Our sewer contractors are tired of sending one machine in for pictures and another for measurements. I want a tethered pipe crawler with a powered camera lift and a camera head that measures with lasers. It shows live video on the way in. On the way back it records the wall profile all the way round, at one turn a second or better and for as long as the run lasts. It has to get into 150 mm pipes, and hold the lens on the centre line in anything from 200 to 400 mm. Changing wheels between pipe sizes is fine. It should do at least 14 m/min.

It runs on our existing reel: isolated 120 V DC, 518 m of tether with 9 ohms out and back, earth, two pairs for data and video, and an 8-pin screw-coupled plug. Allow 300 W at the crawler. It drags that tether in by itself, and when it gets stuck the crew hauls it out with up to 2,000 N. It goes down the manhole on a rope, so allow 600 N on the lifting point. One person carries it: 25 kg at most, and no longer than 650 mm with the head off. A damaged head must come off on site with one key. Leave room for 0.5 kg of extra lamps on the head.

It lives under sewage, so IP68. Crews want to fill it with nitrogen at 0.5 bar and see that it holds. Lasers stay under 1 mW each. We'll sell about 150 a year. Aim for €8,000 in parts and assembly, with no more than €10,000 spent on tooling. Processes and suppliers are up to you.

**Design reasoning**

**What the pipe and the tether allow**

- A 150 mm pipe sets the cross-section. Everything, wheel bolts included, must fit a circle clearly smaller than that.
- In a 400 mm pipe, tyres that touch about 76 mm from the middle put the centre line √(200² − 76²) = 185 mm above their lowest point.
- At full load the tether drops 3.4 A × 9 ohms = 31 V. That leaves 89 V, or 300 W.
- The worst loads are 2,000 N at the tail, 600 N at the lifting point, 0.5 bar inside, and knocks on the head.

**Design decisions**

1. **Weight for grip.** Pull depends on weight, so body and deck are brass. They weigh about 8.7 kg. In aluminium they would weigh 2.8 kg, and the 21.5 kg crawler would lose over a quarter of its grip. Stainless weighs nearly as much but cuts more slowly, which counts against the cost aim. Nickel plating protects the brass.

2. **Two drive motors, lying lengthwise.** A motor of this power is 102 mm long and the sealed room is 66 mm wide, so it can't lie across. Two 70 W gearmotors lie side by side behind the rear axle. Each drives the rear wheel on its own side through a 15:45 bevel pair, giving 2.5 × 3 × 0.95 = 7 N m at 60 rpm. Five idlers a side carry the turn to the front axle. Six steps of 40 mm make the 240 mm wheelbase, and an odd number of idlers turns both wheels the same way. If the rear wheel hangs free, the teeth carry 7 N m / 20 mm = 350 N at rated torque, so these gears are case-hardened. On the large tyres the motors can push 2 × 7 / 0.06 = 233 N. That exceeds the crawler's 211 N weight, so the tyres slip first.

3. **Two wheels on each axle.** A toothed 87 mm tyre stays on for small pipes. A smooth 120 mm tyre bolts to its hub for larger ones. The small tyre's shoulder slopes to suit a 150 mm pipe.

4. **A lift that folds flat.** The lens starts at 81 mm and must reach 185. A single-stage post would need over 104 mm of height to hide that stroke, and the crawler is only about 100 mm from belly to top. A parallelogram folds along the deck and keeps the head level. Its 160 mm links swing 60° and raise the lens 139 mm, to 220. Links of 120 mm would raise it by 104 mm, with nothing to spare.
   - Head, carrier and extra lamps, about 4 kg, need 4 × 9.81 × 0.16 = 6.3 N m. The motor and 36:1 worm give 1 × 36 × 0.4 = 14 N m.
   - The worm's 4.5° lead holds the head without a brake.
   - A tolerance ring slips at 22 N m, above the drive's 17 N m peak, when the raised head is knocked.

5. **A head that spins without end.** A pan-and-tilt head with a looped cable would wind up within seconds of profiling. This head rolls about the pipe's axis and swivels across it, both through slip rings. Turned to face the wall and rolled, it sweeps two laser dots round the pipe.
   - Roll: 195 rpm / 2.6 = 75 rpm, with 0.3 × 2.6 × 0.9 = 0.7 N m.
   - Swivel: a 35:1 worm gives 36°/s and 0.4 N m.
   - Lamps of 0.5 kg, 50 mm off the axis, ask 0.25 N m of either. A smooth housing would give them no hold, so four M4 threads in the camera housing's roof take their bracket. They are blind and stand 4 mm outside the camera's sealed room.
   - A friction clutch protects the swivel teeth. The encoder sits on the output side, so the angle stays known after a slip.

6. **Laser aim that survives a new window.** The lasers stand 45 mm apart in the camera's bracket, not in the face plate. A jig aims them while their epoxy sets, and the face can then come off without touching them.

7. **A head that comes off with one key.** A 35 mm spigot, a dowel and a sealed plug enter the carrier. One M8 screw from above draws them together with its cone.

8. **A tail that bends.** A rigid socket would kink the tether when the crawler turns in from the manhole. Two forks and a hollow cross bend 25° each way on two axes, with the lead through the middle. In a straight pull of 2,000 N each pivot bolt carries 1 kN and each of the four M4 screws 500 N.

9. **Supply.** An isolated converter makes 24 V for the drive and lift motors. The head gets 12 V through an electronic breaker, so a shorted head doesn't strand the tractor. Each drive motor is limited to 4 A, which is above the 3.3 A that it takes at rated torque; with 5 A the crawler could draw more than its 300 W.

**Making 150 a year**

- Milled from solid: body, deck, rear fork, tether cross, carrier, motor bulkhead and lift stands. Casting tools for these would use up the tooling budget.
- Turned, then milled: roll housing, lower block, camera housing and face plate, all hard-anodised aluminium.
- Turned in 316 stainless, some then milled: wheel hubs, axle housings, roll shaft, coupling cap and tether fork.
- Turned, hardened and ground: axles, lift shaft, pivot bolts, lock screw and seal track, in 420 stainless.
- Hobbed: steel axle gears, idlers and roll pinion, bronze roll gear and swivel wheel.
- Laser-cut: hood lid, lower links, top plate and roll motor plate.
- Moulded on their hubs: both tyres, the only pieces with moulds of their own.
- Printed in PA12: two cable ducts, which keep the harness off the gears.
- Bought: motors, bevel gears, lift wheel, bearings, seals, slip rings, encoders, camera, lasers, windows, converter and connectors.

**Assembly and service**

1. Fit the motor bulkhead, then bearings, gears and axles. The axles slide through the gears and into the web bearings by hand, so no press force passes through the balls.
2. Fit idlers, lift drive, converter, control board and ducts.
3. Build the lift on the deck. Plug in its leads as the deck goes down on its seal, then fit the hood's boards and lid.
4. Wire and pot the tether joint on the bench. Four screws fix it to the stern.
5. Build the head from camera to coupling, fill it with nitrogen and calibrate the lasers.
6. Lock the head on and bolt on the wheels.

The hood lid gives access to the power and drive boards. Gears and control board need the deck off.

**Check against the brief**

- 150 mm pipe: met on small tyres with the lift down; it needs a circle of about 139 mm.
- Lens centred from 200 to 400 mm: met, on the small tyres from 200 mm and on the large ones up to about 460 mm. In a 150 mm pipe the lens sits about 11 mm high.
- Length with head off: met, 548 mm from the large front tyres to the tether socket.
- Mass: met, 21.5 kg.
- Speed: met, 16.4 m/min on the small tyres and more on the large.
- Profiling: geared for 75 rpm against 60 asked; that the motor keeps this up against seal drag for a whole run isn't shown, and is to be tested.
- Extra lamps, 0.5 kg: missed. The head has a mount for them and the lift can carry them, but the model has no supply for them yet. The camera's supply through the swivel slip ring carries 0.8 A and is cut off at 0.92 A, which spares 0.12 A × 12 V = 1.4 W. How more current passes the swivel, and by which sealed outlet it leaves the head, has to be worked out before release. Roll and swivel are to be tested with seal drag.
- 300 W: rated drives and a full head load take about 200 W. Every current limit at once, with 4 A for each drive motor, makes 235 W before converter losses, or 235 / 0.9 = 261 W at a usual 90%. The boards' own use and the extra lamps come on top, so the limit isn't shown to hold until they are added and tested. Limits of 5 A would make 283 / 0.9 = 314 W.
- Dragging 518 m of tether: to be tested. Grip is the limit, not the motors. The drag has to be worked out from the tether's weight, which the buyer has yet to give.
- 2,000 N haul and 600 N lift: to be tested. The pivot bolts reach about 76 MPa in a straight pull, and the M6 eye thread 30 MPa. The bolts' 4.6 mm necks, a pull at the 25° stops and the eye's ring still have to be worked out.
- IP68 and 0.5 bar: to be tested, at a depth and for a time that the buyer must name. Pressure sensors on the control and lamp boards are to show crews that the nitrogen holds.
- Head off with one key: met.
- Existing reel: the socket has 8 pins and a screw coupling, but a fit isn't shown until the buyer gives the plug's make and pin layout. Live video through 518 m is to be tested.
- Lasers: met, bought at under 1 mW.
- Cost: not costed. Both the €8,000 and the €10,000 for tooling need quotes before release. Brass, parts cut from solid and moulds for tyres only serve both aims.

Trade-offs and open points:

- 420 stainless takes the hardness that seals need, but resists sewage less well than 316. A corrosion trial must show that it lasts, or a better grade replace it.
- A 1.5 kN knock at lens height puts about 235 MPa into the aluminium swivel pivot, close to its yield even without the notch at its shoulder: it must become thicker or steel before release.
- The lifting eye sits ahead of the centre of mass, so the tether must steady the tail. If the tether goes slack, the crawler tips above whoever is in the manhole, so its manual tells crews to keep the tether taut and let nobody stand below. That leaves the hazard open: the eye must move over the centre of mass before release.
- The wheels have no brake. Whether they need one is open until the buyer says how steep the pipes are.
- A web bearing must be renewed whenever its axle is drawn.

design.py (build123d, millimetres) builds the pieces and their assembly, and ends with product, the parts list, where each made piece names the folder of its shop programs. Its other words: bodies: what moves as one, the first standing still; joins: how the copies of a body hold; joints: a tree, each at 0 in the pose drawn; stops: copies that meet at the end of a range; loops: pins that close a linkage; couples: gears, screws, belts and cables; rolls: how it runs on the floor; cables: drawn only; order: each copy with the way it comes from, and how far; show: about six seconds of the product at work; along: threaded on before the wire is fixed; yearly: how many are made in a year; spec: the ratings, loads, sizes and flows of such a product; drives: what moves each axis; tools: tool points with their payload. Part 1 of 5:

FILE: design.py
"""Tethered sewer crawler with an electric lift and a laser-measuring roll-and-swivel camera head.

x points to the right, y backward along the pipe, z up; the origin lies on the floor under the front axle.
Head pieces are built about the crossing of the roll and swivel axes, face pieces with z along the line of sight.
"""
import math
from collections import namedtuple
from functools import cache

from build123d import *


UP, DOWN, RIGHT, LEFT, BACK, FRONT = (0, 0, 1), (0, 0, -1), (1, 0, 0), (-1, 0, 0), (0, 1, 0), (0, -1, 0)
ACROSS = {UP: RIGHT, DOWN: RIGHT, RIGHT: BACK, LEFT: FRONT, BACK: LEFT, FRONT: RIGHT}
SIDES = (1, -1)
OUT = {1: RIGHT, -1: LEFT}
ORIGIN = (0, 0, 0)
COARSE = {2: 0.4, 2.5: 0.45, 3: 0.5, 4: 0.7, 5: 0.8, 6: 1, 8: 1.25}  # ISO 261 pitches
CLEARANCE = {2: 2.2, 2.5: 2.7, 3: 3.4, 4: 4.5, 5: 5.5}  # ISO 273 holes
LEAD_IN = 0.3
SLIP, RUN = 0.02, 0.05  # off the shaft's diameter: sliding on, turning
N7, GRIP, BOND = 0.01, 0.01, 0.05  # a seat that grips a bearing's outer ring, a journal that grips an inner one; the gap for retaining compound
GROOVE = {0.6: (0.8, 0.45), 1: (1.3, 0.75), 1.5: (2, 1.15)}  # width and depth for each O-ring cord


def polar(r, degrees):
    return r * math.cos(math.radians(degrees)), r * math.sin(math.radians(degrees))


def circle_of(r, count, start=0):
    return [polar(r, start + 360 * k / count) for k in range(count)]


def corners_of(x, y):
    return [(x, y), (-x, y), (-x, -y), (x, -y)]


# ---------------------------------------------------------------- body and covers
AXLE_Z = 60
WHEELBASE = 240
BODY_HALF, BODY_BOTTOM, BODY_EDGE = 41, 27, 4
BODY_FRONT, BODY_REAR, BODY_TOP = -33, 405, 83  # length and height
ROOM_HALF, ROOM_FRONT, ROOM_REAR, ROOM_FLOOR, POCKET_R = 33, -25, 395, 36, 5.5  # the sealed room
WEB_HALF, WEB_LENGTH, WEB_TOP = 5.5, 28, 74  # the webs that carry the inner axle bearings
NOSE_SLOPE = (8, 11)  # depth and height of the chamfer under the nose
LUG_HALF, LUG_SLOPE = 10, (4, 6)  # the lug round the filling valve
NOSE_SLOT, NOSE_SLOT_DEEP, NOSE_SLOT_TOP = 8, 3, 70  # slots beside the lug, for hooking on modules
VALVE_Z, VALVE_THREAD, VALVE_HEAD, VALVE_WASHER = 44, 8, (14, 3), 1
DECK_T = 5
DECK_TOP = BODY_TOP + DECK_T
RIM = 38.2  # the row of deck screws
DECK_SCREWS = [(s * RIM, -24 + 60 * k) for s in SIDES for k in range(8)] + [(s * 25, BODY_FRONT + BODY_HALF - RIM) for s in SIDES] + [(s * 14, BODY_REAR - 4) for s in SIDES]
DECK_DOWELS = [(RIM, 66), (-RIM, 306)]
TOWER_HALF, TOWER_FRONT, TOWER_REAR, TOWER_TOP, TOWER_EDGE = 21, 147, 211, 127.5, 3  # lift gearbox
TOWER_ROOM, TOWER_ROOF, TOWER_SLOT, TOWER_SLOT_ROOF = (12, 153.5, 197), 112.5, (6, 153.5, 208), 124.2  # half width, front, rear: 1 mm round the wheel at either end of its float
TOWER_GLAND, CABLE_BAY, BAY_ROOF = (12, TOWER_FRONT, 108), (18.2, 168.5), 115  # the bay behind the gland: right wall, rear
EYE, PLINTH_FRONT = (0, 108, 96), 96  # the lowering eye opens fore and aft, ahead of the centre of mass, and the tether steadies the tail
EARTH_STUD = (-4.5, 250, 96)  # on a ledge in the hood, where only the lid covers it
HOOD_HALF, HOOD_FRONT, HOOD_REAR, HOOD_TOP, HOOD_WALL, HOOD_FLOOR, LID_T = 34, 234, 395, 118, 9, 87, 3  # electronics hood
HOOD_WINDOW = 14  # cable ways in the hood's floor: one over each duct, and one across the stern
LID_SCREWS = [(s * 30.2, 244 + 47 * k) for s in SIDES for k in range(4)]
DOWEL, DOWEL_SUNK, DOWEL_SLIP = (3, 8), 4.4, 0.03  # pressed into the body; the piece that they locate is reamed oversize
DUCT_IN, DUCT_OUT, DUCT_Y, DUCT_Z, DUCT_WALL = 14.5, 24, (88, 260), (70.5, 82.7), 1.2  # the troughs that keep the harness from the gears
DUCT_POSTS, DUCT_FOOT, DUCT_FENCE, DUCT_NOTCH = (100, 222), 3, (28, 3), (138, 170, 76.5)  # fence: front, width of its sill; notch: front, rear, floor
DUCT_X = (DUCT_IN + DUCT_OUT) / 2

# ---------------------------------------------------------------- wheel drives
TRAIN_MODULE, TRAIN_TEETH, TRAIN_IN, TRAIN_OUT = 1.25, 32, 25.5, 32.5
IDLER_Y = [k * TRAIN_MODULE * TRAIN_TEETH for k in range(1, 6)]
IDLER_IN, IDLER_RING, IDLER_HEAD = 25.4, 37.3, (11, 1.5)
IDLER_CLIP, CLIP_GROOVE = (6, 12, 0.7), (24.55, 25.3)  # DIN 6799: groove, outside, thickness
BUSH_BORE, BUSH_OD, BUSH_LENGTH, BUSH_FLANGE, FLANGE_T = 8, 10, 7.5, 15, 1  # one polymer bush for idlers and pivots
SHORT_BUSH, THIN_FLANGE = 5.5, 0.75
BEVEL_MODULE, BEVEL_TEETH, BEVEL_FACE = 1, (45, 15), 7
INNER_BEARING, OUTER_BEARING, AXLE_SEAL = (12, 21, 5), (15, 28, 7), (14, 26, 7)  # 6801, 6902, DIN 3760; the 6902 passes over the seal track without touching it
AXLE_SHIM, END_PLAY = (24, 27.9, 0.5), 0.05  # the shim is chosen at assembly to leave this play
AXLE_COLLAR, AXLE_TRACK, AXLE_SHOULDER, AXLE_NOSE, AXLE_SQUARE, AXLE_END = 33.5, (41, 54.7), 56.5, 12.8, 10, 64.3
AXLE_KEY, AXLE_KEY_AT, KEY_SEAT, KEY_TOP = (4, 22), 21, 3.5, 7.8  # DIN 6885 in a 12 shaft
HOUSING_SPIGOT, HOUSING_FLANGE, HOUSING_SEALS, HOUSING_END, HOUSING_RING = 34, 44, 42, 56, 37
HOUSING_SCREWS = circle_of(20.5, 4, 45)
MOTOR_X, MOTOR_FACE, BULKHEAD_T, BULKHEAD_TOP = 16.5, 290, 24.5, 76.5
PINION_BEARING, TAIL_BEARING, PINION_TAIL = INNER_BEARING, (10, 19, 5), 3  # 6801 and 6800 carry the tooth force (635 and 220 N at rated torque); the motor's shaft only turns the pinion
BULKHEAD_SCREWS = [(0, MOTOR_FACE - y) for y in (5.5, BULKHEAD_T - 5.5)]
BULKHEAD_DOWELS = [(s * 26, MOTOR_FACE - BULKHEAD_T / 2) for s in SIDES]
Motor = namedtuple("Motor", "d length boss shaft reach flat screw holes")  # sizes at the face of a planetary gearmotor
DRIVE_MOTOR = Motor(32, 102, 19, 6, 16, 2.5, 3, circle_of(13, 4, 45))
LIFT_MOTOR = Motor(28, 71, 16, 6, 18, 2.5, 3, circle_of(11, 4, 45))
ROLL_MOTOR = Motor(22, 46, 10, 4, 13, 1.5, 2, circle_of(8.5, 3, 30))
SWIVEL_MOTOR = Motor(12, 44, 0, 3, 11, 1, 2, circle_of(4.25, 2))
MOTOR_THREAD, MOTOR_BOSS = 6, 2

# ---------------------------------------------------------------- wheels
SMALL_R, SMALL_IN, SMALL_CROWN, SMALL_WIDE, SMALL_RIM = 43.5, 42.5, 10.5, 18.5, 32
TREADS, TREAD_WIDTH, TREAD_DEPTH = 32, 3.4, 3
LARGE_R, LARGE_IN, LARGE_CROWN, LARGE_WIDE, LARGE_RIM = 60, 62.5, 13.5, 25.5, 46
LARGE_OUT = LARGE_IN + LARGE_WIDE
CROWN_GROOVE = (6, 0.5, 2)  # round the large tyre: from its inner face, depth, radius
INNER_HUB_R, OUTER_HUB_R, HUB_PILOT, HUB_END, HUB_WEB = 29, 38, 24, 64.5, 68.5
WHEEL_SCREWS = circle_of(20, 3, 90)

# ---------------------------------------------------------------- lift
LIFT_Y, LIFT_Z, LINK, LIFT_POSE, LIFT_STROKE = 180, 99, 160, 5, 60
STAGGER = (16, 18)  # from the lower pivots to the upper ones
LINK_IN, LINK_T, LINK_HIGH, LINK_EYE, LINK_HUB = 22.1, 6, 12, 7, 10.5
ROOF = (-146, -115, 2.5)  # the upper arm's web: from, to, thickness; the lowering eye is reached behind it
LIFT_SHAFT, LIFT_SQUARE, LIFT_SEAL, LIFT_BUSH, LIFT_PIN_X, LIFT_HUB = 12, 8.5, (12, 19, 5), (12, 14, 5, 20), 7.7, 19
Worm = namedtuple("Worm", "module d teeth face backlash start end mesh")  # a single-start worm and its wheel
LIFT_WORM = Worm(1.25, 16, 36, 9, 0.2, 22, 46, 34)
WHEEL_RIM, SLIP_BORE, RING_SQUEEZE, HUB_COLLAR = 24.2, 21, 0.08, (24, 0.8)  # the throated wheel sits on a tolerance ring, which slips at 22 N m when the raised head is knocked
WORM_Z = LIFT_Z - (LIFT_WORM.d + LIFT_WORM.module * LIFT_WORM.teeth) / 2
LIFT_FACE = LIFT_Y - LIFT_WORM.mesh
WORM_BEARING, WORM_SHOULDER, WORM_SET_SCREW = (8, 22, 7), 52, 13.5  # 608
BRACKET_T, PEDESTAL_T, STAND_HALF, STAND_TOP, FOOT_HALF, FOOT_TOP, FOOT_SCREW, HEEL = 8, 10, 13, 81.5, 21, 47.5, 17, 8
PEDESTAL_Y = LIFT_FACE + WORM_SHOULDER
STAND_SCREWS = [(s * FOOT_SCREW, y) for y in (LIFT_FACE + BRACKET_T / 2, PEDESTAL_Y + PEDESTAL_T / 2) for s in SIDES]
STAND_DOWEL = 12
STAND_DOWELS = [(s * STAND_DOWEL, y) for y in (LIFT_FACE - HEEL / 2, PEDESTAL_Y + PEDESTAL_T + HEEL / 2) for s in SIDES]
LIFT_READER = (-8, LIFT_Y - 16, TOWER_ROOF)
LOWER_PIN = (LIFT_Y - polar(LINK, LIFT_POSE)[0], LIFT_Z + polar(LINK, LIFT_POSE)[1])
UPPER_PIN = (LOWER_PIN[0] + STAGGER[0], LOWER_PIN[1] + STAGGER[1])
UPPER_PIVOT = (LIFT_Y + STAGGER[0], LIFT_Z + STAGGER[1])
BOLT_JOURNAL, BOLT_PILOT, BOLT_THREAD, BOLT_HEAD, BOLT_SOCKET = 7.7, 2.5, 8.8, (12, 2), (4, 3.5)  # the pilot stands in a bored seat and takes the bending

# ---------------------------------------------------------------- tether joint
TETHER_Z, TETHER_Y, TETHER_END, TETHER_BEND = 70, 439, 488, 25
LEAD_FREE = 21  # the lead lies free this far each side of the crossing; it bends in one bow, and touches nothing at the stops
CROSS_HALF, CROSS_T, CROSS_STOPS, STOP_ROOT, CROSS_WAY = 16.5, 12, 22, 1.6, (15, 17)  # the way: bore, and across its mouths
EAR_IN, EAR_OUT, EAR_R, FORK_BASE = 18, 24, 8, (34.5, 12.5, 5)  # base: half width, half height, thickness
WAVE_WASHER = (8.4, 16, 0.5)  # keeps the joint from flopping; drawn flat at its pressed height
FORK_SCREWS = corners_of(30, 7.5)
STOP_GAP = round((EAR_R + RUN + CROSS_T / 2 * math.sin(math.radians(TETHER_BEND))) / math.cos(math.radians(TETHER_BEND)), 1)  # the cross's corners meet the ears of both forks
BARREL_D, BARREL_FROM, BARREL_TO, FORK_R = 30, LEAD_FREE, 41, 26
TETHER_LEAD, SOCKET_THREAD, POT_NECK, POT_ROOM = 6, (20, 9, 1.5), (10, 3), 16  # the room at each end of the lead is cast full of resin through its neck (diameter, length)
STERN_RING = (14.5, 10.8, 10)  # the O-ring between the joint and the stern: half width, half height, corner radius

# ---------------------------------------------------------------- connector inserts of stern and quick coupling
Insert = namedtuple("Insert", "d way nose")  # the seat, the way for the cores behind its shoulder, the plug's nose
STERN_INSERT, HEAD_INSERT = Insert(18, 15, 13), Insert(14, 12, 10)
PLUG_SEAT, SOCKET_DEEP, NOSE_LENGTH = 3, 8.5, 6
INSERT_LUG, LUG_SLOT = (3, 1.5, 2), (3, 2.2)  # a lug (width, reach, thickness) in a slot (reach, depth) clocks each insert within 0.2 degrees

# ---------------------------------------------------------------- head: outside
HEAD_Y, HEAD_Z = -214, 95
BALL_R, HALF_HIGH, FACE, SEAM = 48.5, 22.3, 31, 22  # the housing is a slice of a ball; face and seam lie ahead of its centre
SEAM_BEVEL = 0.3  # on the face plate's rim, where it draws the seam
LAMPS, LAMP_CONE, LAMP_OPENING = corners_of(30.3, 9.9), 19.6, 11.2
LEDS, LED_CONE, LED_OPENING = [(8.7 * k, 17.7 * s) for s in SIDES for k in (-1, 0, 1)], 7.8, 3
LASER_X = 22.5
LASERS = [(s * LASER_X, 0) for s in SIDES]
FACE_SCREWS, FRAME_SCREWS = corners_of(19.7, 17.8), corners_of(17.5, 6.4)
EDGE_SCREWS, EDGE_SEAT, TORX_HEAD, TORX_SEAT = [(39, 0), (-39, 0)], 5, 4.7, 5
FRAME, FRAME_R, FRAME_EAR, FRAME_NECK, FRAME_T, FRAME_GAP = (31.6, 26.4), 2.2, 2.9, 1.6, 2.5, 0.25
OPENING, OPENING_CHAMFER, RELIEF_D = (26, 20), 1.1, 2.7
RELIEFS = corners_of(13.1, 10.2)
GUARD_R, GUARD_T, GUARD_RIGHT, GUARD_LEFT = (24, 30.7), 5, 9.8, -14
GUARD_SCREWS, GUARD_WASHER = [(s * 4.35, -27.2) for s in SIDES], (2.7, 5, 0.5)
CAP_AT, CAP_D, CAP_HIGH = (6.8, -11.5), 16, 7.6
LAMP_MOUNT = corners_of(33, 10)  # threads for a bracket with extra lamps, in the solid metal beside the camera's room
BLOCK_TOP, BLOCK_BOTTOM, BLOCK_FRONT, BLOCK_HALF = -23, -45, -30.5, 40.4
BLOCK_FLAT, BLOCK_CORNER, BLOCK_SLOPE_Z, BLOCK_CHIN = 31.2, -22.8, -28.7, -18.5  # where the side and bottom chamfers begin and end
BLOCK_BEVEL = 0.3  # along the front and the corners, under the face
RECESS, RECESS_TOP, RECESS_R, RECESS_CHAMFER = 34.6, -26.8, 4.2, 0.7
DRUM_FRONT, DRUM_REAR, DRUM_FLAT, DRUM_KEEL, FLANGE_REAR = 50, 78, (37, 43.5), -47.5, 83
ROLL_R, ROLL_FRONT, ROLL_REAR, COUPLING_Y = 45, 84, 155, 160

# ---------------------------------------------------------------- head: inside
GLASS, GLASS_R, GASKET_FREE, GASKET_T = (29.6, 23.6, 2), 1.6, 1, 0.8
LAMP_SEAT, LAMP_GLASS, LENS_AF = 26.5, (13.4, 2), 10.2
LED_SEAT, LED_GLASS, LASER_D, LASER_LENGTH = 28.3, (4, 1), 6, 14
LAMP_RING, LAMP_RING_PITCH = (12.2, 14, 2), 0.5  # screwed in behind each lamp window
LAMP_PLAY = 0.4  # room between each light and its window
LASER_BOSS, LASER_BORE, LASER_ROOM = (8.6, 4), 6.2, 7.2  # a boss of the camera bracket lets each laser be aimed by 1.9 degrees before it is bonded; board and face plate stand clear of it
MOUTH_R, MOUTH_HALF, MOUTH_CORNER, BOSS_R, FACE_RING = 40.2, 19.4, 3, 2.7, 1.45
LEDGE, CAMERA_PLATE_T, BOARD_T = 16, 2, 1.6
LED_BOARD_Z = LEDGE + CAMERA_PLATE_T
CAMERA_ROOM, CAMERA_ROOM_R, CAMERA_FLOOR = (54, 31), 6.5, 35
CAMERA, CAMERA_NOSE = (34, 28, 49), (25, 19, 7.5)
CAMERA_SCREWS, LED_BOARD_SCREWS = corners_of(15, 11.5), [(32, 0), (-32, 0)]
LAMP_BOARD, LAMP_BOARD_AT, LAMP_BOARD_SCREWS = (42, 26), (-19, 11, 0), [(17.5, 9.5), (-17.5, -9.5)]
SWIVEL_SEAL, SWIVEL_BUSH, PIVOT_BUSH, SWIVEL_FLANGE = (17, 23, 3), (15, 17, 4.5, 23), (10, 12, 3), -30.5  # plain bearings, which a knock cannot dent: 1.5 kN on the face gives 97 and 119 MPa
TRACK_GRIP, TRACK_ROOM = 0.03, (18.5, 1)  # the hardened track runs on 1.2 past each lip of the seal, into a relief under it
PIVOT_COLLAR, PIVOT_NUT, PIVOT_STEP, PIVOT_END, PIVOT_D, PIVOT_BORE = -26.9, -36.3, -39.3, -42.3, 12, 7
SWIVEL_WORM = Worm(0.7, 8, 35, 3.8, 0.08, 9, 19, 14)
SWIVEL_X, SWIVEL_Z, SWIVEL_SET_SCREW = (SWIVEL_WORM.d + SWIVEL_WORM.module * SWIVEL_WORM.teeth) / 2, -33.6, 4
WORM_BUSH, WORM_BUSH_AT, THRUST_WASHER, MOTOR_CLAMP = (4, 5.5, 4, 9.5), 20.6, (3.2, 7, 0.5), (7, -27.5)  # bush: bore, outside, length, flange
SLEEVE_D, SLEEVE_FLOOR, SLEEVE_LUG = 14, 1.5, (4.2, 2)  # the swivel motor is screwed into a sleeve, whose lug (radius, thickness) is screwed to the block
KEY_TAB = (3, 5.5)  # width and reach of the tab that keeps a slip ring's stator from turning
WHEEL_ROOM, WHEEL_ROOF, COVER_RING = (14, 5, 18), -31.4, 1.45  # the room's radius, its lobe's radius and distance
COVER, COVER_SEAT, COVER_SLOT = (17, -17.3, 33), -42.5, -44
COVER_SCREWS = [(s * x, y) for x, y in ((13.2, -13.4), (6, 28)) for s in SIDES]
CHANNEL_D, CHANNEL_Z, DRUM_ROOM, DRUM_LOBE, DRUM_FLOOR, DRUM_RING = 8, -32, 35, 7.4, 60, 1.85
DRUM_SCREWS = [polar(43, a) for a in (-30, 15, 60, 120, 165, 210, 270)]
MOTION_BOARD, MOTION_SCREWS = (50, 44), corners_of(21.5, 17)
ROLL_SEAL, ROLL_BEARING, ROLL_BEARING_Y, ROLL_WALL, ROLL_ROOM = (24, 32, 4), (20, 32, 7), (89, 130), 137, 40.2  # 6804
ROLL_SPRING, ROLL_SPACER = (27.5, 31.6, 0.6), (20.1, 23.6, 27)  # the wave washer, drawn flat at its pressed height, simplified; the spacer: bore, ends, middle
WEAR_SLEEVE, SLEEVE_GRIP = (23.4, ROLL_SEAL[0], 5.5), 0.08
ROLL_MODULE, ROLL_TEETH, ROLL_GEAR_Y, ROLL_SHAFT_END, ROLL_BORE = 0.8, (52, 20), (141, 146), 150.5, 12.5
ROLL_OFFSET = ROLL_MODULE * sum(ROLL_TEETH) / 2
ROLL_KEY, ROLL_KEY_AT, ROLL_KEY_SEAT, ROLL_KEY_TOP, ROLL_HUB, ROLL_SET_SCREW = (3, 6), 140.5, 8.2, 11.4, 26, 11
ROLL_PLATE_T, ROLL_LEAD_HOLE, ROLL_READER_Z = 3, (13, -32.6), 25.5
LEAD_BUSH, KEY_WAY = (3, 4.5, 5, 7.5), (5.5, 39, 114)  # the way for a key to the drum screws: half width, floor, end
ROLL_PLATE_SCREWS = [polar(ROLL_OFFSET, -90 + s * 39) for s in SIDES]
CAP_SCREWS, CAP_PILOT, CAP_RING = circle_of(42.6, 6, 30), 150.5, 152.8
SPIGOT_D, SPIGOT_END, SPIGOT_RING, SPIGOT_FLOOR = 35, 174.5, 162.6, 175  # 35 H7/f7 quick coupling, greased; the O-ring at the mouth of its blind bore keeps the fit dry
SPIGOT_GROOVE, SPIGOT_LEAD = (2, 1.27), (1.5, 20)  # 15% of squeeze, and a mouth of this length and angle, so that a hand seats the head
# The lock screw comes from above. Its cone bears on the rear flank of a seat in the spigot, and at 6 N m draws the head against the carrier with 1.5 kN; four turns back free the head and vent the bore.
LOCK_X, LOCK_Y, LOCK_D, LOCK_DRAW, LOCK_APEX, LOCK_TIP = 12.5, 169.8, 8, 0.3, 6, 2.5  # the seat lies LOCK_DRAW ahead of the screw
LOCK_FLAT, LOCK_NOTCH, LOCK_THREAD_END = 9.7, (7.3, 164.9, 5.2), 7.5  # the flat round the seat, and its notch: inner wall, front wall, corner radius
LOCK_HEAD, LOCK_SEAT, LOCK_RING, LOCK_SOCKET = (10, 32.5, 40.5), 31, 35.5, (5, 3.5)  # the head (diameter, from, to) carries an O-ring, and never seats
KEY_DOWEL = (4, 14)  # finds its hole 4.6 before the plug meets its socket
PLUG_UP, PLUG_RING, KEY_PIN = 28, 3, (-15, 22)
CARRIER_POT, CARRIER_NECK = (11, 186), (8, 4)  # the head cable is potted behind its socket: the room's diameter and end; the neck's diameter and length
HEAD_VALVE, VALVE_RECESS, GAS_WAY = (0, -6), (14.5, 4.2), (0, -8)
CARRIER_HALF, CARRIER_REAR, CARRIER_BOTTOM, CARRIER_TOP, CHEEK_IN, CHEEK_R, CHEEK_ROOT = 24, 177, -24, 39, 12, 7.5, 18

# ---------------------------------------------------------------- tractor electronics
HOOD_BOARD, HOOD_BOARD_SCREWS, DRIVE_BOARD_Y, POWER_BOARD_Y = (48, 54), corners_of(21, 23), 286, 343
HOOD_SPACER = (2.7, 5, 3)
HOOD_BOARD_Z = HOOD_FLOOR + HOOD_SPACER[2]
BRIDGE_X, BRIDGE_Y = 11, -2  # the two wheel bridges on the drive board
GAP_PAD, PAD_GAP, HEAT_RIB = (16, 13, 1.5), 1.1, 14  # under each bridge a pad, squeezed 27%, leads its heat into a rib of the hood's floor
CONTROL_BOARD, CONTROL_SCREWS, CONTROL_Y, STANDOFF = (44, 56), corners_of(18, 24), 44, 15
CONVERTER, CONVERTER_SCREWS = (23, 33, 12), [(0, CONTROL_Y + s * 20) for s in SIDES]
RESISTOR, RESISTOR_Y, RESISTOR_LUGS = (14, 27, 14), 120, [(9.9, 9.2), (-9.9, -9.2)]  # takes the drives' braking energy into the body


# ================================================================ features that many pieces share
Holes = namedtuple("Holes", "kind d depth normal points through size recess", defaults=(False, 0, 0))


def drilled(d, depth, normal, points, through=True):
    return Holes("drill", d, depth, normal, points, through)


def fitted(d, depth, normal, points, through=False):
    """Reamed or bored, with a lead-in."""
    return Holes("fit", d, depth, normal, points, through)


def tapped(d, depth, normal, points, through=False, pitch=0):
    return Holes("tap", d, depth, normal, points, through, pitch or COARSE[d])


def bolt_seats(depth, normal, points, through=False):
    """For pivot bolts: the pilot's seat, and the thread below it."""
    below = [tuple(p - BOLT_PILOT * c for p, c in zip(point, normal)) for point in points]
    return [fitted(BUSH_BORE, BOLT_PILOT, normal, points), tapped(6, depth - BOLT_PILOT, normal, below, through)]


def dowel_holes(points):
    """In a piece that stands on the body's floor."""
    return fitted(DOWEL[0] + DOWEL_SLIP, 4.5, DOWN, on(UP, ROOM_FLOOR, points))


def sunk(d, depth, normal, points, head, recess=0, through=True):
    """A hole with a 90 degree countersink, which may lie at the bottom of a recess."""
    return Holes("sunk", d, depth, normal, points, through, head, recess)


def on(normal, level, points):
    """Points of a face, from their two other coordinates in the order x, y, z."""
    k = [abs(c) for c in normal].index(1)
    return [(*p[:k], level, *p[k:]) for p in points]


def facing(point, normal):
    return Plane(point, ACROSS[normal], normal)


def at(point, normal=UP, spin=0):
    return facing(point, normal).location * Rot(0, 0, spin)


def chamfered(profile):
    """The corners (r, z, arc radius) of a profile given as (r, z), (r, z, chamfer) or (r, z, 0, radius of the arc that ends there)."""
    out = []
    for k, (r, z, c, arc) in enumerate((*p, 0, 0)[:4] for p in profile):
        for q in (profile[k - 1], profile[(k + 1) % len(profile)]) if c else ():
            f = c / math.hypot(q[0] - r, q[1] - z)
            out.append((r + f * (q[0] - r), z + f * (q[1] - z), 0))
        if not c:
            out.append((r, z, arc))
    return out


def half_section(profile):
    points = chamfered(profile)
    with BuildSketch(Plane.XZ) as section:
        with BuildLine():
            for a, b in zip(points, points[1:] + points[:1]):
                RadiusArc(a[:2], b[:2], -b[2]) if b[2] else Line(a[:2], b[:2])
        make_face()
    return section.sketch


def turned(profile):
    with BuildPart() as piece:
        revolve(half_section(profile), Axis.Z)
    return piece.part


def core_depth(holes):
    return holes.depth + 1.5 * holes.size + 0.1


def cutter(holes):
    r, deep = holes.d / 2, -holes.depth
    if holes.kind == "fit":
        wall = [(r + LEAD_IN, 0), (r, -LEAD_IN), (r, deep)]
    elif holes.kind == "sunk":
        wall = [(holes.size / 2, 0)] * bool(holes.recess) + [(holes.size / 2, -holes.recess), (r, r - holes.size / 2 - holes.recess), (r, deep)]
    elif holes.kind == "tap" and not holes.through:
        wall = [(r, 0), (r, deep), (r - holes.size / 2, deep), (r - holes.size / 2, -core_depth(holes))]
    else:
        wall = [(r, 0), (r, deep)]
    return turned([(0, 0), *wall, (0, wall[-1][1])])


def cut_holes(groups):
    for holes in groups:
        tool = cutter(holes)
        with Locations(*[at(p, holes.normal) for p in holes.points]):
            add(tool, mode=Mode.SUBTRACT)


def panel(half, y0, y1, r=0, grow=0):
    """A rectangle about the y axis, with round corners."""
    with BuildSketch() as sketch:
        with Locations((0, (y0 + y1) / 2)):
            size = (2 * (half + grow), y1 - y0 + 2 * grow)
            RectangleRounded(*size, r + grow) if r else Rectangle(*size)
    return sketch.sketch


def pear(r, lobe, distance, angle, grow=0):
    """A circle and a smaller one, joined by their tangents."""
    with BuildSketch() as sketch:
        turn, centre = math.degrees(math.acos((r - lobe) / distance)), Vector(polar(distance, angle))
        big = [Vector(polar(r + grow, angle + a)) for a in (turn, 180, -turn)]
        small = [centre + polar(lobe + grow, angle + a) for a in (-turn, 0, turn)]
        with BuildLine():
            ThreePointArc(*big)
            Line(big[2], small[0])
            ThreePointArc(*small)
            Line(small[2], big[0])
        make_face()
    return sketch.sketch


def outline(points, rounds=()):
    """A polygon; rounds lists (corner number, radius)."""
    with BuildSketch() as sketch:
        with BuildLine():
            Polyline(*points, close=True)
        make_face()
        for k, r in rounds:
            fillet(sketch.vertices().sort_by_distance((*points[k], 0))[0], r)
    return sketch.sketch


def raise_on(plane, sketch, start, end, mode=Mode.ADD):
    """Extrudes a flat sketch between two heights over a plane."""
    extrude(plane.offset(start).from_local_coords(sketch), end - start, dir=plane.z_dir, mode=mode)


def cut_groove(plane, path, level, cord, way=-1):
    """The groove for an O-ring that follows path(0)."""
    width, depth = GROOVE[cord]
    with BuildSketch() as band:
        add(path(width / 2))
        add(path(-width / 2), mode=Mode.SUBTRACT)
    raise_on(plane, band.sketch, level, level + way * depth, Mode.SUBTRACT)


def shaft_groove(r, z, width, depth):
    """Four profile points, in rising z."""
    return [(r, z - width / 2), (r - depth, z - width / 2), (r - depth, z + width / 2), (r, z + width / 2)]


def ring_groove(r, z):
    return shaft_groove(r, z, *GROOVE[1.5])


def half_tooth(module, teeth, r, backlash):
    """Half the angle, in degrees, that a 20 degree involute tooth takes up at radius r."""
    base = module * teeth / 2 * math.cos(math.radians(20))
    involute = lambda a: math.tan(a) - a
    return math.degrees((math.pi / 2 - backlash / module) / teeth + involute(math.radians(20)) - involute(math.acos(min(base / r, 1))))


def toothed(module, teeth, backlash, turn=0, tip=0):
    """The outline of a gear, with a tooth on +x."""
    pitch = module * teeth / 2
    root, tip = pitch - 1.25 * module, tip or pitch + module
    low, edges = max(root, pitch * math.cos(math.radians(20))), []
    for k in range(teeth):
        mid = turn + 360 * k / teeth
        spot = lambda r, side, step=0: polar(r, mid + step * 360 / teeth + side * half_tooth(module, teeth, r, backlash))
        rising, falling = [[spot(r, side) for r in (low, (low + tip) / 2, tip)] for side in (-1, 1)]
        edges += [Edge.make_line(spot(root, -1), rising[0])] if low > root else []
        edges += [Edge.make_three_point_arc(*rising), Edge.make_three_point_arc(rising[2], polar(tip, mid), falling[2]), Edge.make_three_point_arc(*falling[::-1])]
        edges += [Edge.make_line(falling[0], spot(root, 1))] if low > root else []
        edges += [Edge.make_three_point_arc(spot(root, 1), polar(root, mid + 180 / teeth), spot(root, -1, 1))]
    return Face(Wire(edges))


def cut_keyway(width, top, start, end, corner=0):
    raise_on(Plane(ORIGIN, FRONT, UP), panel(width / 2, 0, top, corner), start, end, Mode.SUBTRACT)


def cut_lug_slot(insert, mouth):
    """Beside an insert's seat; the mouth's z points out of the piece, its y toward the lug."""
    raise_on(mouth, panel(INSERT_LUG[0] / 2, 0, insert.d / 2 + LUG_SLOT[0], INSERT_LUG[0] / 2 - 0.05), -LUG_SLOT[1], 0, Mode.SUBTRACT)


def cut_key_seat(key, seat, middle):
    with BuildSketch() as slot:
        SlotOverall(key[1], key[0], rotation=90)
    raise_on(facing((0, 0, middle), RIGHT), slot.sketch, seat, seat + key[0], Mode.SUBTRACT)


def cut_square(size, start, end):
    """Four flats on a shaft's end."""
    with BuildSketch() as round_it:
        Circle(size)
        Rectangle(size - RUN, size - RUN, mode=Mode.SUBTRACT)
    raise_on(Plane.XY, round_it.sketch, start, end, Mode.SUBTRACT)


def lead_angle(worm):
    return math.degrees(math.atan(worm.module / worm.d))


def worm_groove(worm):
    """Root radius, tip radius and the groove's width at the root."""
    m = worm.module
    return worm.d / 2 - 1.25 * m, worm.d / 2 + m, math.pi * m / 2 - 2.5 * m * math.tan(math.radians(20)) + worm.backlash / 2


def cut_worm(worm, phase):
    """phase: where the groove crosses the +x side, in leads past the meshing point."""
    lead, (root, tip, floor) = math.pi * worm.module, worm_groove(worm)
    mouth = floor + 2 * (tip + 0.1 - root) * math.tan(math.radians(20))
    with BuildPart() as turn:
        with BuildLine() as helix:
            Helix(lead, lead, worm.d / 2)
        with BuildSketch(Plane.XZ):
            Polygon((root, -floor / 2), (tip + 0.1, -mouth / 2), (tip + 0.1, mouth / 2), (root, floor / 2), align=None)
        sweep(path=helix.line, is_frenet=True)
    for k in range(math.floor((worm.start - worm.mesh) / lead - phase - 0.5), math.ceil((worm.end - worm.mesh) / lead - phase + 0.5)):
        with Locations((0, 0, worm.mesh + (k + phase) * lead)):
            add(turn.part, mode=Mode.SUBTRACT)


def worm_wheel(worm, profile, tip=0):
    """A turned blank with right-handed helical teeth about z = 0."""
    twist = math.degrees(worm.face / 2 * math.tan(math.radians(lead_angle(worm))) / (worm.module * worm.teeth / 2))
    rim = worm.module * (worm.teeth / 2 - 2)
    ends = [Plane.XY.offset(s * worm.face / 2).from_local_coords(toothed(worm.module, worm.teeth, worm.backlash / 2, s * twist, tip)).outer_wire() for s in (-1, 1)]
    with BuildPart() as wheel:
        add(Solid.make_loft(ends, ruled=True))
        Cylinder(rim - 0.5, 2 * worm.face, mode=Mode.SUBTRACT)
        revolve(half_section([(min(p[0], rim), *p[1:]) for p in profile]), Axis.Z)
    return wheel.part


# ================================================================ tractor body
AXLES = [(s, y) for y in (WHEELBASE, 0) for s in SIDES]
HOOD_SCREWS = [(x, y + middle) for middle in (DRIVE_BOARD_Y, POWER_BOARD_Y) for x, y in HOOD_BOARD_SCREWS]
IDLER_SEAT = BODY_HALF - IDLER_HEAD[1]
STANDOFFS = [(x, y + CONTROL_Y) for x, y in CONTROL_SCREWS]
RESISTOR_SCREWS = [(x, y + RESISTOR_Y) for x, y in RESISTOR_LUGS]
DUCT_SCREWS = [(s * DUCT_X, y) for s in SIDES for y in DUCT_POSTS]
# Over a millimetre of the floor stays under each drill's point.
FLOOR_HOLES = [tapped(4, 5.6, UP, on(UP, ROOM_FLOOR, STAND_SCREWS + BULKHEAD_SCREWS)),
               tapped(3, 6, UP, on(UP, ROOM_FLOOR, CONVERTER_SCREWS + RESISTOR_SCREWS + DUCT_SCREWS)), fitted(DOWEL[0], 5, UP, on(UP, ROOM_FLOOR, BULKHEAD_DOWELS + STAND_DOWELS))]
STERN = (0, BODY_REAR, TETHER_Z)
STERN_HOLES = [drilled(STERN_INSERT.way, BODY_REAR - ROOM_REAR, BACK, [STERN]), fitted(STERN_INSERT.d, SOCKET_DEEP, BACK, [STERN]),
               tapped(4, 6.1, BACK, on(BACK, BODY_REAR, [(x, TETHER_Z + z) for x, z in FORK_SCREWS]))]
BODY_HOLES = [
    tapped(3, 6, UP, on(UP, BODY_TOP, DECK_SCREWS)),
    fitted(DOWEL[0], 5, UP, on(UP, BODY_TOP, DECK_DOWELS)),
    tapped(3, 6.8, UP, on(UP, ROOM_FLOOR, STANDOFFS)),
    tapped(10, ROOM_FRONT - BODY_FRONT, FRONT, [(0, BODY_FRONT, VALVE_Z)], True, 1),
    drilled(18, 2 * WEB_HALF, RIGHT, on(RIGHT, WEB_HALF, [(0, AXLE_Z), (WHEELBASE, AXLE_Z)])),
    *[holes for s in SIDES for holes in (
        fitted(HOUSING_SPIGOT, BODY_HALF - ROOM_HALF, OUT[s], on(RIGHT, s * BODY_HALF, [(0, AXLE_Z), (WHEELBASE, AXLE_Z)]), True),
        fitted(INNER_BEARING[1] - N7, INNER_BEARING[2], OUT[s], on(RIGHT, s * WEB_HALF, [(0, AXLE_Z), (WHEELBASE, AXLE_Z)])),
        drilled(*IDLER_HEAD, OUT[s], on(RIGHT, s * BODY_HALF, [(y, AXLE_Z) for y in IDLER_Y]), False),
        fitted(BUSH_BORE, IDLER_SEAT - ROOM_HALF, OUT[s], on(RIGHT, s * IDLER_SEAT, [(y, AXLE_Z) for y in IDLER_Y]), True),
        tapped(3, 5.8, OUT[s], on(RIGHT, s * BODY_HALF, [(y + u, AXLE_Z + v) for y in (0, WHEELBASE) for u, v in HOUSING_SCREWS])))]]


def body_plan():
    with BuildSketch() as plan:
        add(panel(BODY_HALF, BODY_FRONT, BODY_REAR))
        chamfer(plan.vertices(), BODY_EDGE)
    return plan.sketch


def deck_seal_path(grow=0):
    return panel(ROOM_HALF, ROOM_FRONT, ROOM_REAR, POCKET_R, 1.8 + grow)


def make_body():
    wedge = lambda slope: outline([(BODY_FRONT, BODY_BOTTOM), (BODY_FRONT + slope[0], BODY_BOTTOM), (BODY_FRONT, BODY_BOTTOM + slope[1])])
    with BuildPart() as body:
        raise_on(Plane.XY, body_plan(), BODY_BOTTOM, BODY_TOP)
        chamfer(body.edges().filter_by(Axis.Y).group_by(Axis.Z)[0], BODY_EDGE)
        raise_on(Plane.YZ, wedge(LUG_SLOPE), -LUG_HALF, LUG_HALF, Mode.SUBTRACT)
        for s in SIDES:
            raise_on(Plane.YZ, wedge(NOSE_SLOPE), s * LUG_HALF, s * BODY_HALF, Mode.SUBTRACT)
        with BuildSketch(facing((0, BODY_FRONT, 0), FRONT)):
            with Locations(*[(s * (LUG_HALF + NOSE_SLOT / 2), NOSE_SLOT_TOP / 2) for s in SIDES]):
                SlotOverall(NOSE_SLOT_TOP, NOSE_SLOT, rotation=90)
        extrude(amount=-NOSE_SLOT_DEEP, mode=Mode.SUBTRACT)
        raise_on(Plane.XY, panel(ROOM_HALF, ROOM_FRONT, ROOM_REAR, POCKET_R), ROOM_FLOOR, BODY_TOP, Mode.SUBTRACT)
        for y in (0, WHEELBASE):
            raise_on(Plane.XY, panel(WEB_HALF, y - WEB_LENGTH / 2, y + WEB_LENGTH / 2), ROOM_FLOOR, WEB_TOP)
        cut_groove(Plane.XY, deck_seal_path, BODY_TOP, 1.5)
        cut_lug_slot(STERN_INSERT, Plane(STERN, UP, BACK))
        cut_holes(BODY_HOLES + FLOOR_HOLES + STERN_HOLES)
    return body.part


DEEP_DECK_HOLES = [tapped(2, 5, DOWN, [LIFT_READER]), tapped(2.5, HOOD_FLOOR - BODY_TOP, UP, on(UP, HOOD_FLOOR, HOOD_SCREWS), True), tapped(4, 6, UP, [EARTH_STUD]),
                   tapped(12, 10.6, FRONT, [TOWER_GLAND], True, 1.5)]
DECK_HOLES = [
    drilled(CLEARANCE[3], DECK_T, DOWN, on(UP, BODY_TOP, DECK_SCREWS)),
    drilled(3.1, 4, DOWN, on(UP, BODY_TOP, DECK_DOWELS), False),
    tapped(3, 6, UP, on(UP, HOOD_TOP, LID_SCREWS)),
    tapped(6, 9.5, UP, [EYE]),
    *[holes for s in SIDES for holes in (
        fitted(*LIFT_SEAL[1:], OUT[s], [(s * TOWER_HALF, LIFT_Y, LIFT_Z)]),
        fitted(LIFT_BUSH[1], TOWER_HALF - LIFT_SEAL[2] - TOWER_ROOM[0], OUT[s], [(s * (TOWER_HALF - LIFT_SEAL[2]), LIFT_Y, LIFT_Z)], True),
        *bolt_seats(10.5, OUT[s], [(s * TOWER_HALF, *UPPER_PIVOT)]))]]
FRONT_WAY, REAR_WAY, WAY_X = HOOD_FRONT + HOOD_WALL + HOOD_WINDOW / 2, HOOD_REAR - HOOD_WALL - HOOD_WINDOW / 2, HOOD_HALF - HOOD_WALL - HOOD_WINDOW / 2
RIB_Y, RIB_TOP = DRIVE_BOARD_Y + BRIDGE_Y, HOOD_BOARD_Z - PAD_GAP


def hood_plan(grow=0):
    return panel(HOOD_HALF, HOOD_FRONT, HOOD_REAR, 7, grow)


def lid_seal_path(grow=0):
    return panel(HOOD_HALF - HOOD_WALL, HOOD_FRONT + HOOD_WALL, HOOD_REAR - HOOD_WALL, POCKET_R, 1.8 + grow)

def make_deck():
    front, ledge, rear = HOOD_FRONT + HOOD_WALL, FRONT_WAY + HOOD_WINDOW / 2, HOOD_REAR - HOOD_WALL
    with BuildPart() as deck:
        raise_on(Plane.XY, body_plan(), BODY_TOP, DECK_TOP)
        raise_on(Plane.XY, panel(TOWER_HALF, PLINTH_FRONT, TOWER_REAR - 2 * POCKET_R, POCKET_R), DECK_TOP, EYE[2])
        raise_on(Plane.XY, panel(TOWER_HALF, TOWER_FRONT, TOWER_REAR), DECK_TOP, TOWER_TOP)
        chamfer(deck.edges().group_by(Axis.Z)[-1], TOWER_EDGE)
        raise_on(Plane.XY, hood_plan(), DECK_TOP, HOOD_TOP)
        raise_on(Plane.XY, panel(HOOD_HALF - HOOD_WALL, front, rear, POCKET_R), EARTH_STUD[2], HOOD_TOP, Mode.SUBTRACT)
        for floor, bays in ((RIB_TOP, [(ledge, rear)]), (HOOD_FLOOR, [(ledge, RIB_Y - HEAT_RIB / 2), (RIB_Y + HEAT_RIB / 2, rear)])):
            with BuildSketch(Plane.XY.offset(floor)):
                add([panel(HOOD_HALF - HOOD_WALL, *bay, POCKET_R) for bay in bays])
                with Locations(*[(s * WAY_X, 0) for s in SIDES]):
                    add(panel(HOOD_WINDOW / 2, front, ledge + HOOD_WINDOW, POCKET_R))
            extrude(amount=EARTH_STUD[2] - floor, mode=Mode.SUBTRACT)
        with BuildSketch(Plane.XY.offset(BODY_TOP)):
            add(panel(HOOD_HALF - HOOD_WALL, rear - HOOD_WINDOW, rear, POCKET_R))
            with Locations(*[(s * WAY_X, FRONT_WAY) for s in SIDES]):
                RectangleRounded(HOOD_WINDOW, HOOD_WINDOW, POCKET_R)
        extrude(amount=HOOD_FLOOR - BODY_TOP, mode=Mode.SUBTRACT)
        raise_on(Plane.XY, panel(17, WHEELBASE - 12, WHEELBASE + 12, POCKET_R), BODY_TOP, BODY_TOP + 1.5, Mode.SUBTRACT)  # over the bevel wheels
        raise_on(Plane.XY, panel(*TOWER_ROOM, POCKET_R), BODY_TOP, TOWER_ROOF, Mode.SUBTRACT)
        bay = outline([(-POCKET_R, TOWER_ROOM[1]), (CABLE_BAY[0], TOWER_ROOM[1]), CABLE_BAY, (-POCKET_R, CABLE_BAY[1])], [(k, POCKET_R) for k in range(4)])
        raise_on(Plane.XY, bay, BODY_TOP, BAY_ROOF, Mode.SUBTRACT)
        raise_on(Plane.XY, panel(*TOWER_SLOT, POCKET_R - 0.2), BODY_TOP, TOWER_SLOT_ROOF, Mode.SUBTRACT)
        cut_groove(Plane.XY, lid_seal_path, HOOD_TOP, 1.5)
        cut_holes(DECK_HOLES + DEEP_DECK_HOLES)
    return deck.part


LID_HOLES = [sunk(CLEARANCE[3], LID_T, UP, on(UP, LID_T, LID_SCREWS), 6.8)]


def make_hood_lid():
    with BuildPart() as lid:
        raise_on(Plane.XY, hood_plan(), 0, LID_T)
        cut_holes(LID_HOLES)
    return lid.part


def duct(side):
    """A trough on two posts, which the deck closes; a fence runs on beside the control board, and the tower's leads come in by the notch."""
    (front, rear), (bottom, top), half = DUCT_Y, DUCT_Z, (DUCT_OUT - DUCT_IN) / 2
    strip = lambda x0, x1, y0, y1: outline([(x0, y0), (x1, y0), (x1, y1), (x0, y1)])
    posts = [(DUCT_X, y) for y in DUCT_POSTS]
    with BuildPart() as trough:
        raise_on(Plane.XY, strip(DUCT_IN, DUCT_OUT, front, rear), bottom, top)
        raise_on(Plane.XY, strip(DUCT_OUT - DUCT_FENCE[1], DUCT_OUT, DUCT_FENCE[0], front), bottom, top)
        raise_on(Plane.XY, strip(DUCT_IN + DUCT_WALL, DUCT_OUT - DUCT_WALL, DUCT_FENCE[0], rear - DUCT_WALL), bottom + DUCT_WALL, top, Mode.SUBTRACT)
        raise_on(Plane.XY, strip(DUCT_IN, DUCT_X, *DUCT_NOTCH[:2]), DUCT_NOTCH[2], top, Mode.SUBTRACT)
        with BuildSketch(Plane.XY.offset(ROOM_FLOOR)):
            with Locations(*posts):
                Circle(half - 0.25)
        extrude(amount=bottom - ROOM_FLOOR)
        cut_holes([drilled(6.2, bottom + DUCT_WALL - ROOM_FLOOR - DUCT_FOOT, UP, on(UP, bottom + DUCT_WALL, posts)), drilled(CLEARANCE[3], DUCT_FOOT, DOWN, on(UP, ROOM_FLOOR, posts))])
        if side < 0:
            mirror(about=Plane.YZ, mode=Mode.REPLACE)
    return trough.part


def make_right_duct():
    return duct(1)


def make_left_duct():
    return duct(-1)


# ================================================================ wheel drives (z is the distance from the body's middle)
AXLE_SEAT = INNER_BEARING[0] - SLIP  # slides through the gears and into the web bearing by hand, so that no ball is loaded
AXLE_PROFILE = [(0, 0.7), (AXLE_SEAT / 2, 0.7, 0.5), (AXLE_SEAT / 2, TRAIN_OUT), (9, TRAIN_OUT), (9, AXLE_COLLAR), (OUTER_BEARING[0] / 2, AXLE_COLLAR),
                (OUTER_BEARING[0] / 2, AXLE_TRACK[0], 0.3), *[(AXLE_SEAL[0] / 2, z) for z in AXLE_TRACK], (AXLE_NOSE / 2, AXLE_SHOULDER), (AXLE_NOSE / 2, AXLE_END, 0.6), (0, AXLE_END)]
AXLE_HOLES = [tapped(6, 12, UP, [(0, 0, AXLE_END)])]


def make_axle():
    with BuildPart() as axle:
        revolve(half_section(AXLE_PROFILE), Axis.Z)
        cut_square(AXLE_SQUARE, AXLE_SHOULDER, AXLE_END)
        cut_key_seat(AXLE_KEY, KEY_SEAT, AXLE_KEY_AT)
        cut_holes(AXLE_HOLES)
    return axle.part


HOUSING_SEAT, HOUSING_FLOOR = OUTER_BEARING[1] / 2, AXLE_COLLAR + OUTER_BEARING[2] + AXLE_SHIM[2] + END_PLAY
HOUSING_PROFILE = [(HOUSING_SEAT, AXLE_COLLAR, 0.4), (HOUSING_SPIGOT / 2 - SLIP / 2, AXLE_COLLAR, 0.7), *ring_groove(HOUSING_SPIGOT / 2 - SLIP / 2, HOUSING_RING), (HOUSING_SPIGOT / 2 - SLIP / 2, BODY_HALF),
                   (24, BODY_HALF, 0.3), (24, HOUSING_FLANGE, 0.3), (16, HOUSING_FLANGE), (16, HOUSING_END, 0.5), (13, HOUSING_END, 0.5), (13, HOUSING_SEALS), (12, HOUSING_SEALS),
                   (12, HOUSING_FLOOR), (HOUSING_SEAT, HOUSING_FLOOR)]
HOUSING_HOLES = [drilled(CLEARANCE[3], HOUSING_FLANGE - BODY_HALF, UP, on(UP, HOUSING_FLANGE, HOUSING_SCREWS))]


def make_axle_housing():
    with BuildPart() as housing:
        revolve(half_section(HOUSING_PROFILE), Axis.Z)
        cut_holes(HOUSING_HOLES)
    return housing.part


SPACER_PROFILE = [(6, WEB_HALF, 0.3), (7.25, WEB_HALF), (7.25, WEB_HALF + 0.6), (9.5, WEB_HALF + 0.6, 0.3), (9.5, TRAIN_IN, 0.3), (6, TRAIN_IN, 0.4)]


def make_axle_spacer():
    with BuildPart() as spacer:
        revolve(half_section(SPACER_PROFILE), Axis.Z)
        cut_keyway(AXLE_KEY[0], KEY_TOP, WEB_HALF, TRAIN_IN)
    return spacer.part


TRAIN_BACKLASH, KEYWAY_CORNER = 0.08, 0.5
TRAIN_TIP = TRAIN_MODULE * (TRAIN_TEETH / 2 + 1)
AXLE_GEAR_PROFILE = [(6, TRAIN_IN, 0.4), (TRAIN_TIP, TRAIN_IN), (TRAIN_TIP, TRAIN_OUT), (6, TRAIN_OUT, 0.4)]
IDLER_OUT = IDLER_IN + BUSH_LENGTH - FLANGE_T
IDLER_PROFILE = [(BUSH_OD / 2, IDLER_IN, 0.4), (TRAIN_TIP, IDLER_IN), (TRAIN_TIP, IDLER_OUT), (BUSH_OD / 2, IDLER_OUT, 0.4)]


def spur_gear(module, teeth, profile, start, end):
    """A turned blank with teeth between two heights."""
    rim = module * (teeth / 2 - 1.6)
    with BuildPart() as gear:
        raise_on(Plane.XY, toothed(module, teeth, TRAIN_BACKLASH), start, end)
        Cylinder(rim - 0.5, 2 * end + 2, mode=Mode.SUBTRACT)
        revolve(half_section([(min(p[0], rim), *p[1:]) for p in profile]), Axis.Z)
    return gear.part


def make_axle_gear():
    with BuildPart() as gear:
        add(spur_gear(TRAIN_MODULE, TRAIN_TEETH, AXLE_GEAR_PROFILE, TRAIN_IN, TRAIN_OUT))
        cut_keyway(AXLE_KEY[0], KEY_TOP, TRAIN_IN, TRAIN_OUT, KEYWAY_CORNER)
    return gear.part


def make_idler():
    return spur_gear(TRAIN_MODULE, TRAIN_TEETH, IDLER_PROFILE, IDLER_IN, IDLER_OUT)


PIN_END, PIN_R, PIN_SEAT_R, PIN_HEAD_R = CLIP_GROOVE[0] - 1.3, (BUSH_BORE - RUN) / 2, (BUSH_BORE - SLIP) / 2, (IDLER_HEAD[0] - 0.2) / 2
IDLER_PIN_PROFILE = [(0, PIN_END), (PIN_R, PIN_END, 0.4), (PIN_R, CLIP_GROOVE[0]), *[(IDLER_CLIP[0] / 2, z) for z in CLIP_GROOVE], (PIN_R, CLIP_GROOVE[1]), (PIN_R, ROOM_HALF - 0.1), (PIN_SEAT_R, ROOM_HALF),
                     *shaft_groove(PIN_SEAT_R, IDLER_RING, *GROOVE[1]), (PIN_SEAT_R, IDLER_SEAT), (PIN_HEAD_R, IDLER_SEAT), (PIN_HEAD_R, BODY_HALF, 0.3), (0, BODY_HALF)]


def make_idler_pin():
    """Goes in from outside, flush, over an O-ring; a clip behind the idler keeps it."""
    return turned(IDLER_PIN_PROFILE)


def motor_screw_holes(motor, thickness, level, centres):
    return drilled(CLEARANCE[motor.screw], thickness, FRONT, on(FRONT, level, [(x + u, z + v) for x, z in centres for u, v in motor.holes]))


MOTOR_AXES, BULKHEAD_FRONT = [(s * MOTOR_X, AXLE_Z) for s in SIDES], MOTOR_FACE - BULKHEAD_T
BOSS_SEAT = MOTOR_BOSS + 0.4
BULKHEAD_HOLES = [fitted(TAIL_BEARING[1] - N7, BULKHEAD_T, FRONT, on(FRONT, BULKHEAD_FRONT, MOTOR_AXES), True), fitted(DRIVE_MOTOR.boss, BOSS_SEAT, BACK, on(BACK, MOTOR_FACE, MOTOR_AXES)),
                  motor_screw_holes(DRIVE_MOTOR, BULKHEAD_T, BULKHEAD_FRONT, MOTOR_AXES),
                  fitted(PINION_BEARING[1] - N7, PINION_BEARING[2], FRONT, on(FRONT, BULKHEAD_FRONT, MOTOR_AXES)),
                  drilled(CLEARANCE[4], BULKHEAD_TOP - ROOM_FLOOR, DOWN, on(UP, ROOM_FLOOR, BULKHEAD_SCREWS)), dowel_holes(BULKHEAD_DOWELS)]


def make_motor_bulkhead():
    with BuildPart() as bulkhead:
        raise_on(facing(ORIGIN, BACK), panel(ROOM_HALF - 0.3, ROOM_FLOOR, BULKHEAD_TOP), BULKHEAD_FRONT, MOTOR_FACE)
        chamfer(bulkhead.edges().filter_by(Axis.Y).group_by(Axis.Z)[-1], 3)
        cut_holes(BULKHEAD_HOLES)
    return bulkhead.part


# ================================================================ wheels
INNER_HUB_PROFILE = [(25.5, SMALL_IN, 0.5), (INNER_HUB_R, SMALL_IN), (INNER_HUB_R, LARGE_IN, 0.5), (HUB_PILOT / 2 - RUN / 2, LARGE_IN), (HUB_PILOT / 2 - RUN / 2, HUB_END, 0.5),
                     (AXLE_SQUARE / 2, HUB_END), (AXLE_SQUARE / 2, AXLE_SHOULDER), (25.5, AXLE_SHOULDER)]
INNER_HUB_HOLES = [tapped(5, LARGE_IN - AXLE_SHOULDER, UP, on(UP, LARGE_IN, WHEEL_SCREWS), True)]


def make_inner_hub():
    with BuildPart() as hub:
        revolve(half_section(INNER_HUB_PROFILE), Axis.Z)
        Box(AXLE_SQUARE, AXLE_SQUARE, 2 * HUB_END, mode=Mode.SUBTRACT)
        cut_holes(INNER_HUB_HOLES)
    return hub.part


OUTER_HUB_PROFILE = [(HUB_PILOT / 2, LARGE_IN, 0.5), (OUTER_HUB_R, LARGE_IN), (OUTER_HUB_R, LARGE_OUT), (33, LARGE_OUT, 1), (33, HUB_WEB + 5), (28, HUB_WEB), (HUB_PILOT / 2, HUB_WEB, 0.5)]
OUTER_HUB_HOLES = [drilled(CLEARANCE[5], HUB_WEB - LARGE_IN, UP, on(UP, HUB_WEB, WHEEL_SCREWS))]


def make_outer_hub():
    with BuildPart() as hub:
        revolve(half_section(OUTER_HUB_PROFILE), Axis.Z)
        cut_holes(OUTER_HUB_HOLES)
    return hub.part


def make_inner_tyre():
    """Toothed, with its shoulder shaped to a 150 pipe."""
    section = outline([(INNER_HUB_R, 0), (SMALL_R, 0), (SMALL_R, SMALL_CROWN), (SMALL_RIM, SMALL_WIDE), (INNER_HUB_R, SMALL_WIDE)], [(1, 1.5), (2, 3)])
    floor = SMALL_R - TREAD_DEPTH
    tread = outline([(floor, -1), (SMALL_R + 1, -1), (SMALL_R + 1, SMALL_WIDE + 1), (SMALL_RIM + 0.5, SMALL_WIDE + 1), (SMALL_RIM + 0.5, SMALL_WIDE - 4), (floor, SMALL_CROWN - 1.5)])
    with BuildPart() as groove:
        raise_on(Plane.XZ, tread, -TREAD_WIDTH / 2, TREAD_WIDTH / 2)
    with BuildPart() as tyre:
        revolve(Plane.XZ.from_local_coords(section), Axis.Z)
        with PolarLocations(0, TREADS):
            add(groove.part, mode=Mode.SUBTRACT)
    return tyre.part


def make_outer_tyre():
    section = outline([(OUTER_HUB_R, 0), (LARGE_R, 0), (LARGE_R, LARGE_CROWN), (LARGE_RIM, LARGE_WIDE), (OUTER_HUB_R, LARGE_WIDE)], [(1, 4), (2, 5), (3, 4)])
    level, depth, radius = CROWN_GROOVE
    with BuildPart() as tyre:
        revolve(Plane.XZ.from_local_coords(section), Axis.Z)
        with Locations((0, 0, level)):
            Torus(LARGE_R - depth + radius, radius, mode=Mode.SUBTRACT)
    return tyre.part


# ================================================================ lift
def stand(thickness, heel, holes):
    """An upright with two feet, from y = 0 backward; the heel keeps the worm's thrust from tipping it."""
    half = [(FOOT_HALF, ROOM_FLOOR), (FOOT_HALF, FOOT_TOP), (STAND_HALF, FOOT_TOP), (STAND_HALF, STAND_TOP)]
    with BuildPart() as piece:
        raise_on(facing(ORIGIN, BACK), outline(half + [(-x, z) for x, z in half[::-1]], [(3, 5), (4, 5)]), 0, thickness)
        raise_on(Plane.XY, panel(FOOT_HALF, heel, heel + HEEL), ROOM_FLOOR, FOOT_TOP)
        cut_holes(holes)
    return piece.part


def foot_holes(thickness):
    return drilled(CLEARANCE[4], FOOT_TOP - ROOM_FLOOR, DOWN, [(s * FOOT_SCREW, thickness / 2, ROOM_FLOOR) for s in SIDES])


BRACKET_HOLES = [fitted(LIFT_MOTOR.boss, BOSS_SEAT, FRONT, [(0, 0, WORM_Z)]), motor_screw_holes(LIFT_MOTOR, BRACKET_T, 0, [(0, WORM_Z)]),
                 fitted(BUSH_OD, BRACKET_T - BOSS_SEAT, BACK, [(0, BRACKET_T, WORM_Z)], True), foot_holes(BRACKET_T), dowel_holes([(x, y - LIFT_FACE) for x, y in STAND_DOWELS[:2]])]
PEDESTAL_HOLES = [drilled(19, PEDESTAL_T, FRONT, [(0, 0, WORM_Z)]), fitted(WORM_BEARING[1] - N7, WORM_BEARING[2], FRONT, [(0, 0, WORM_Z)]), foot_holes(PEDESTAL_T),
                  dowel_holes([(x, y - PEDESTAL_Y) for x, y in STAND_DOWELS[2:]])]


def make_lift_bracket():
    return stand(BRACKET_T, -HEEL, BRACKET_HOLES)


def make_worm_pedestal():
    return stand(PEDESTAL_T, PEDESTAL_T, PEDESTAL_HOLES)


WORM_HUB, WORM_HEEL, WORM_TIP = 6.25, BRACKET_T + FLANGE_T + 0.1, worm_groove(LIFT_WORM)[1]
LIFT_WORM_PROFILE = [(0, 19), (3, 19), (3, WORM_HEEL, 0.3), (WORM_HUB, WORM_HEEL, 0.4), (WORM_HUB, LIFT_WORM.start), (WORM_TIP, LIFT_WORM.start), (WORM_TIP, LIFT_WORM.end), (5.5, LIFT_WORM.end),
                     (5.5, WORM_SHOULDER), (4, WORM_SHOULDER), (4, WORM_SHOULDER + WORM_BEARING[2], 0.4), (0, WORM_SHOULDER + WORM_BEARING[2])]
LIFT_WORM_HOLES = [tapped(3, 4, BACK, [(0, WORM_HUB, WORM_SET_SCREW)], True)]
LIFT_WORM_PHASE = 0.25


def make_lift_worm():
    with BuildPart() as worm:
        revolve(half_section(LIFT_WORM_PROFILE), Axis.Z)
        cut_worm(LIFT_WORM, LIFT_WORM_PHASE)
        cut_holes(LIFT_WORM_HOLES)
    return worm.part
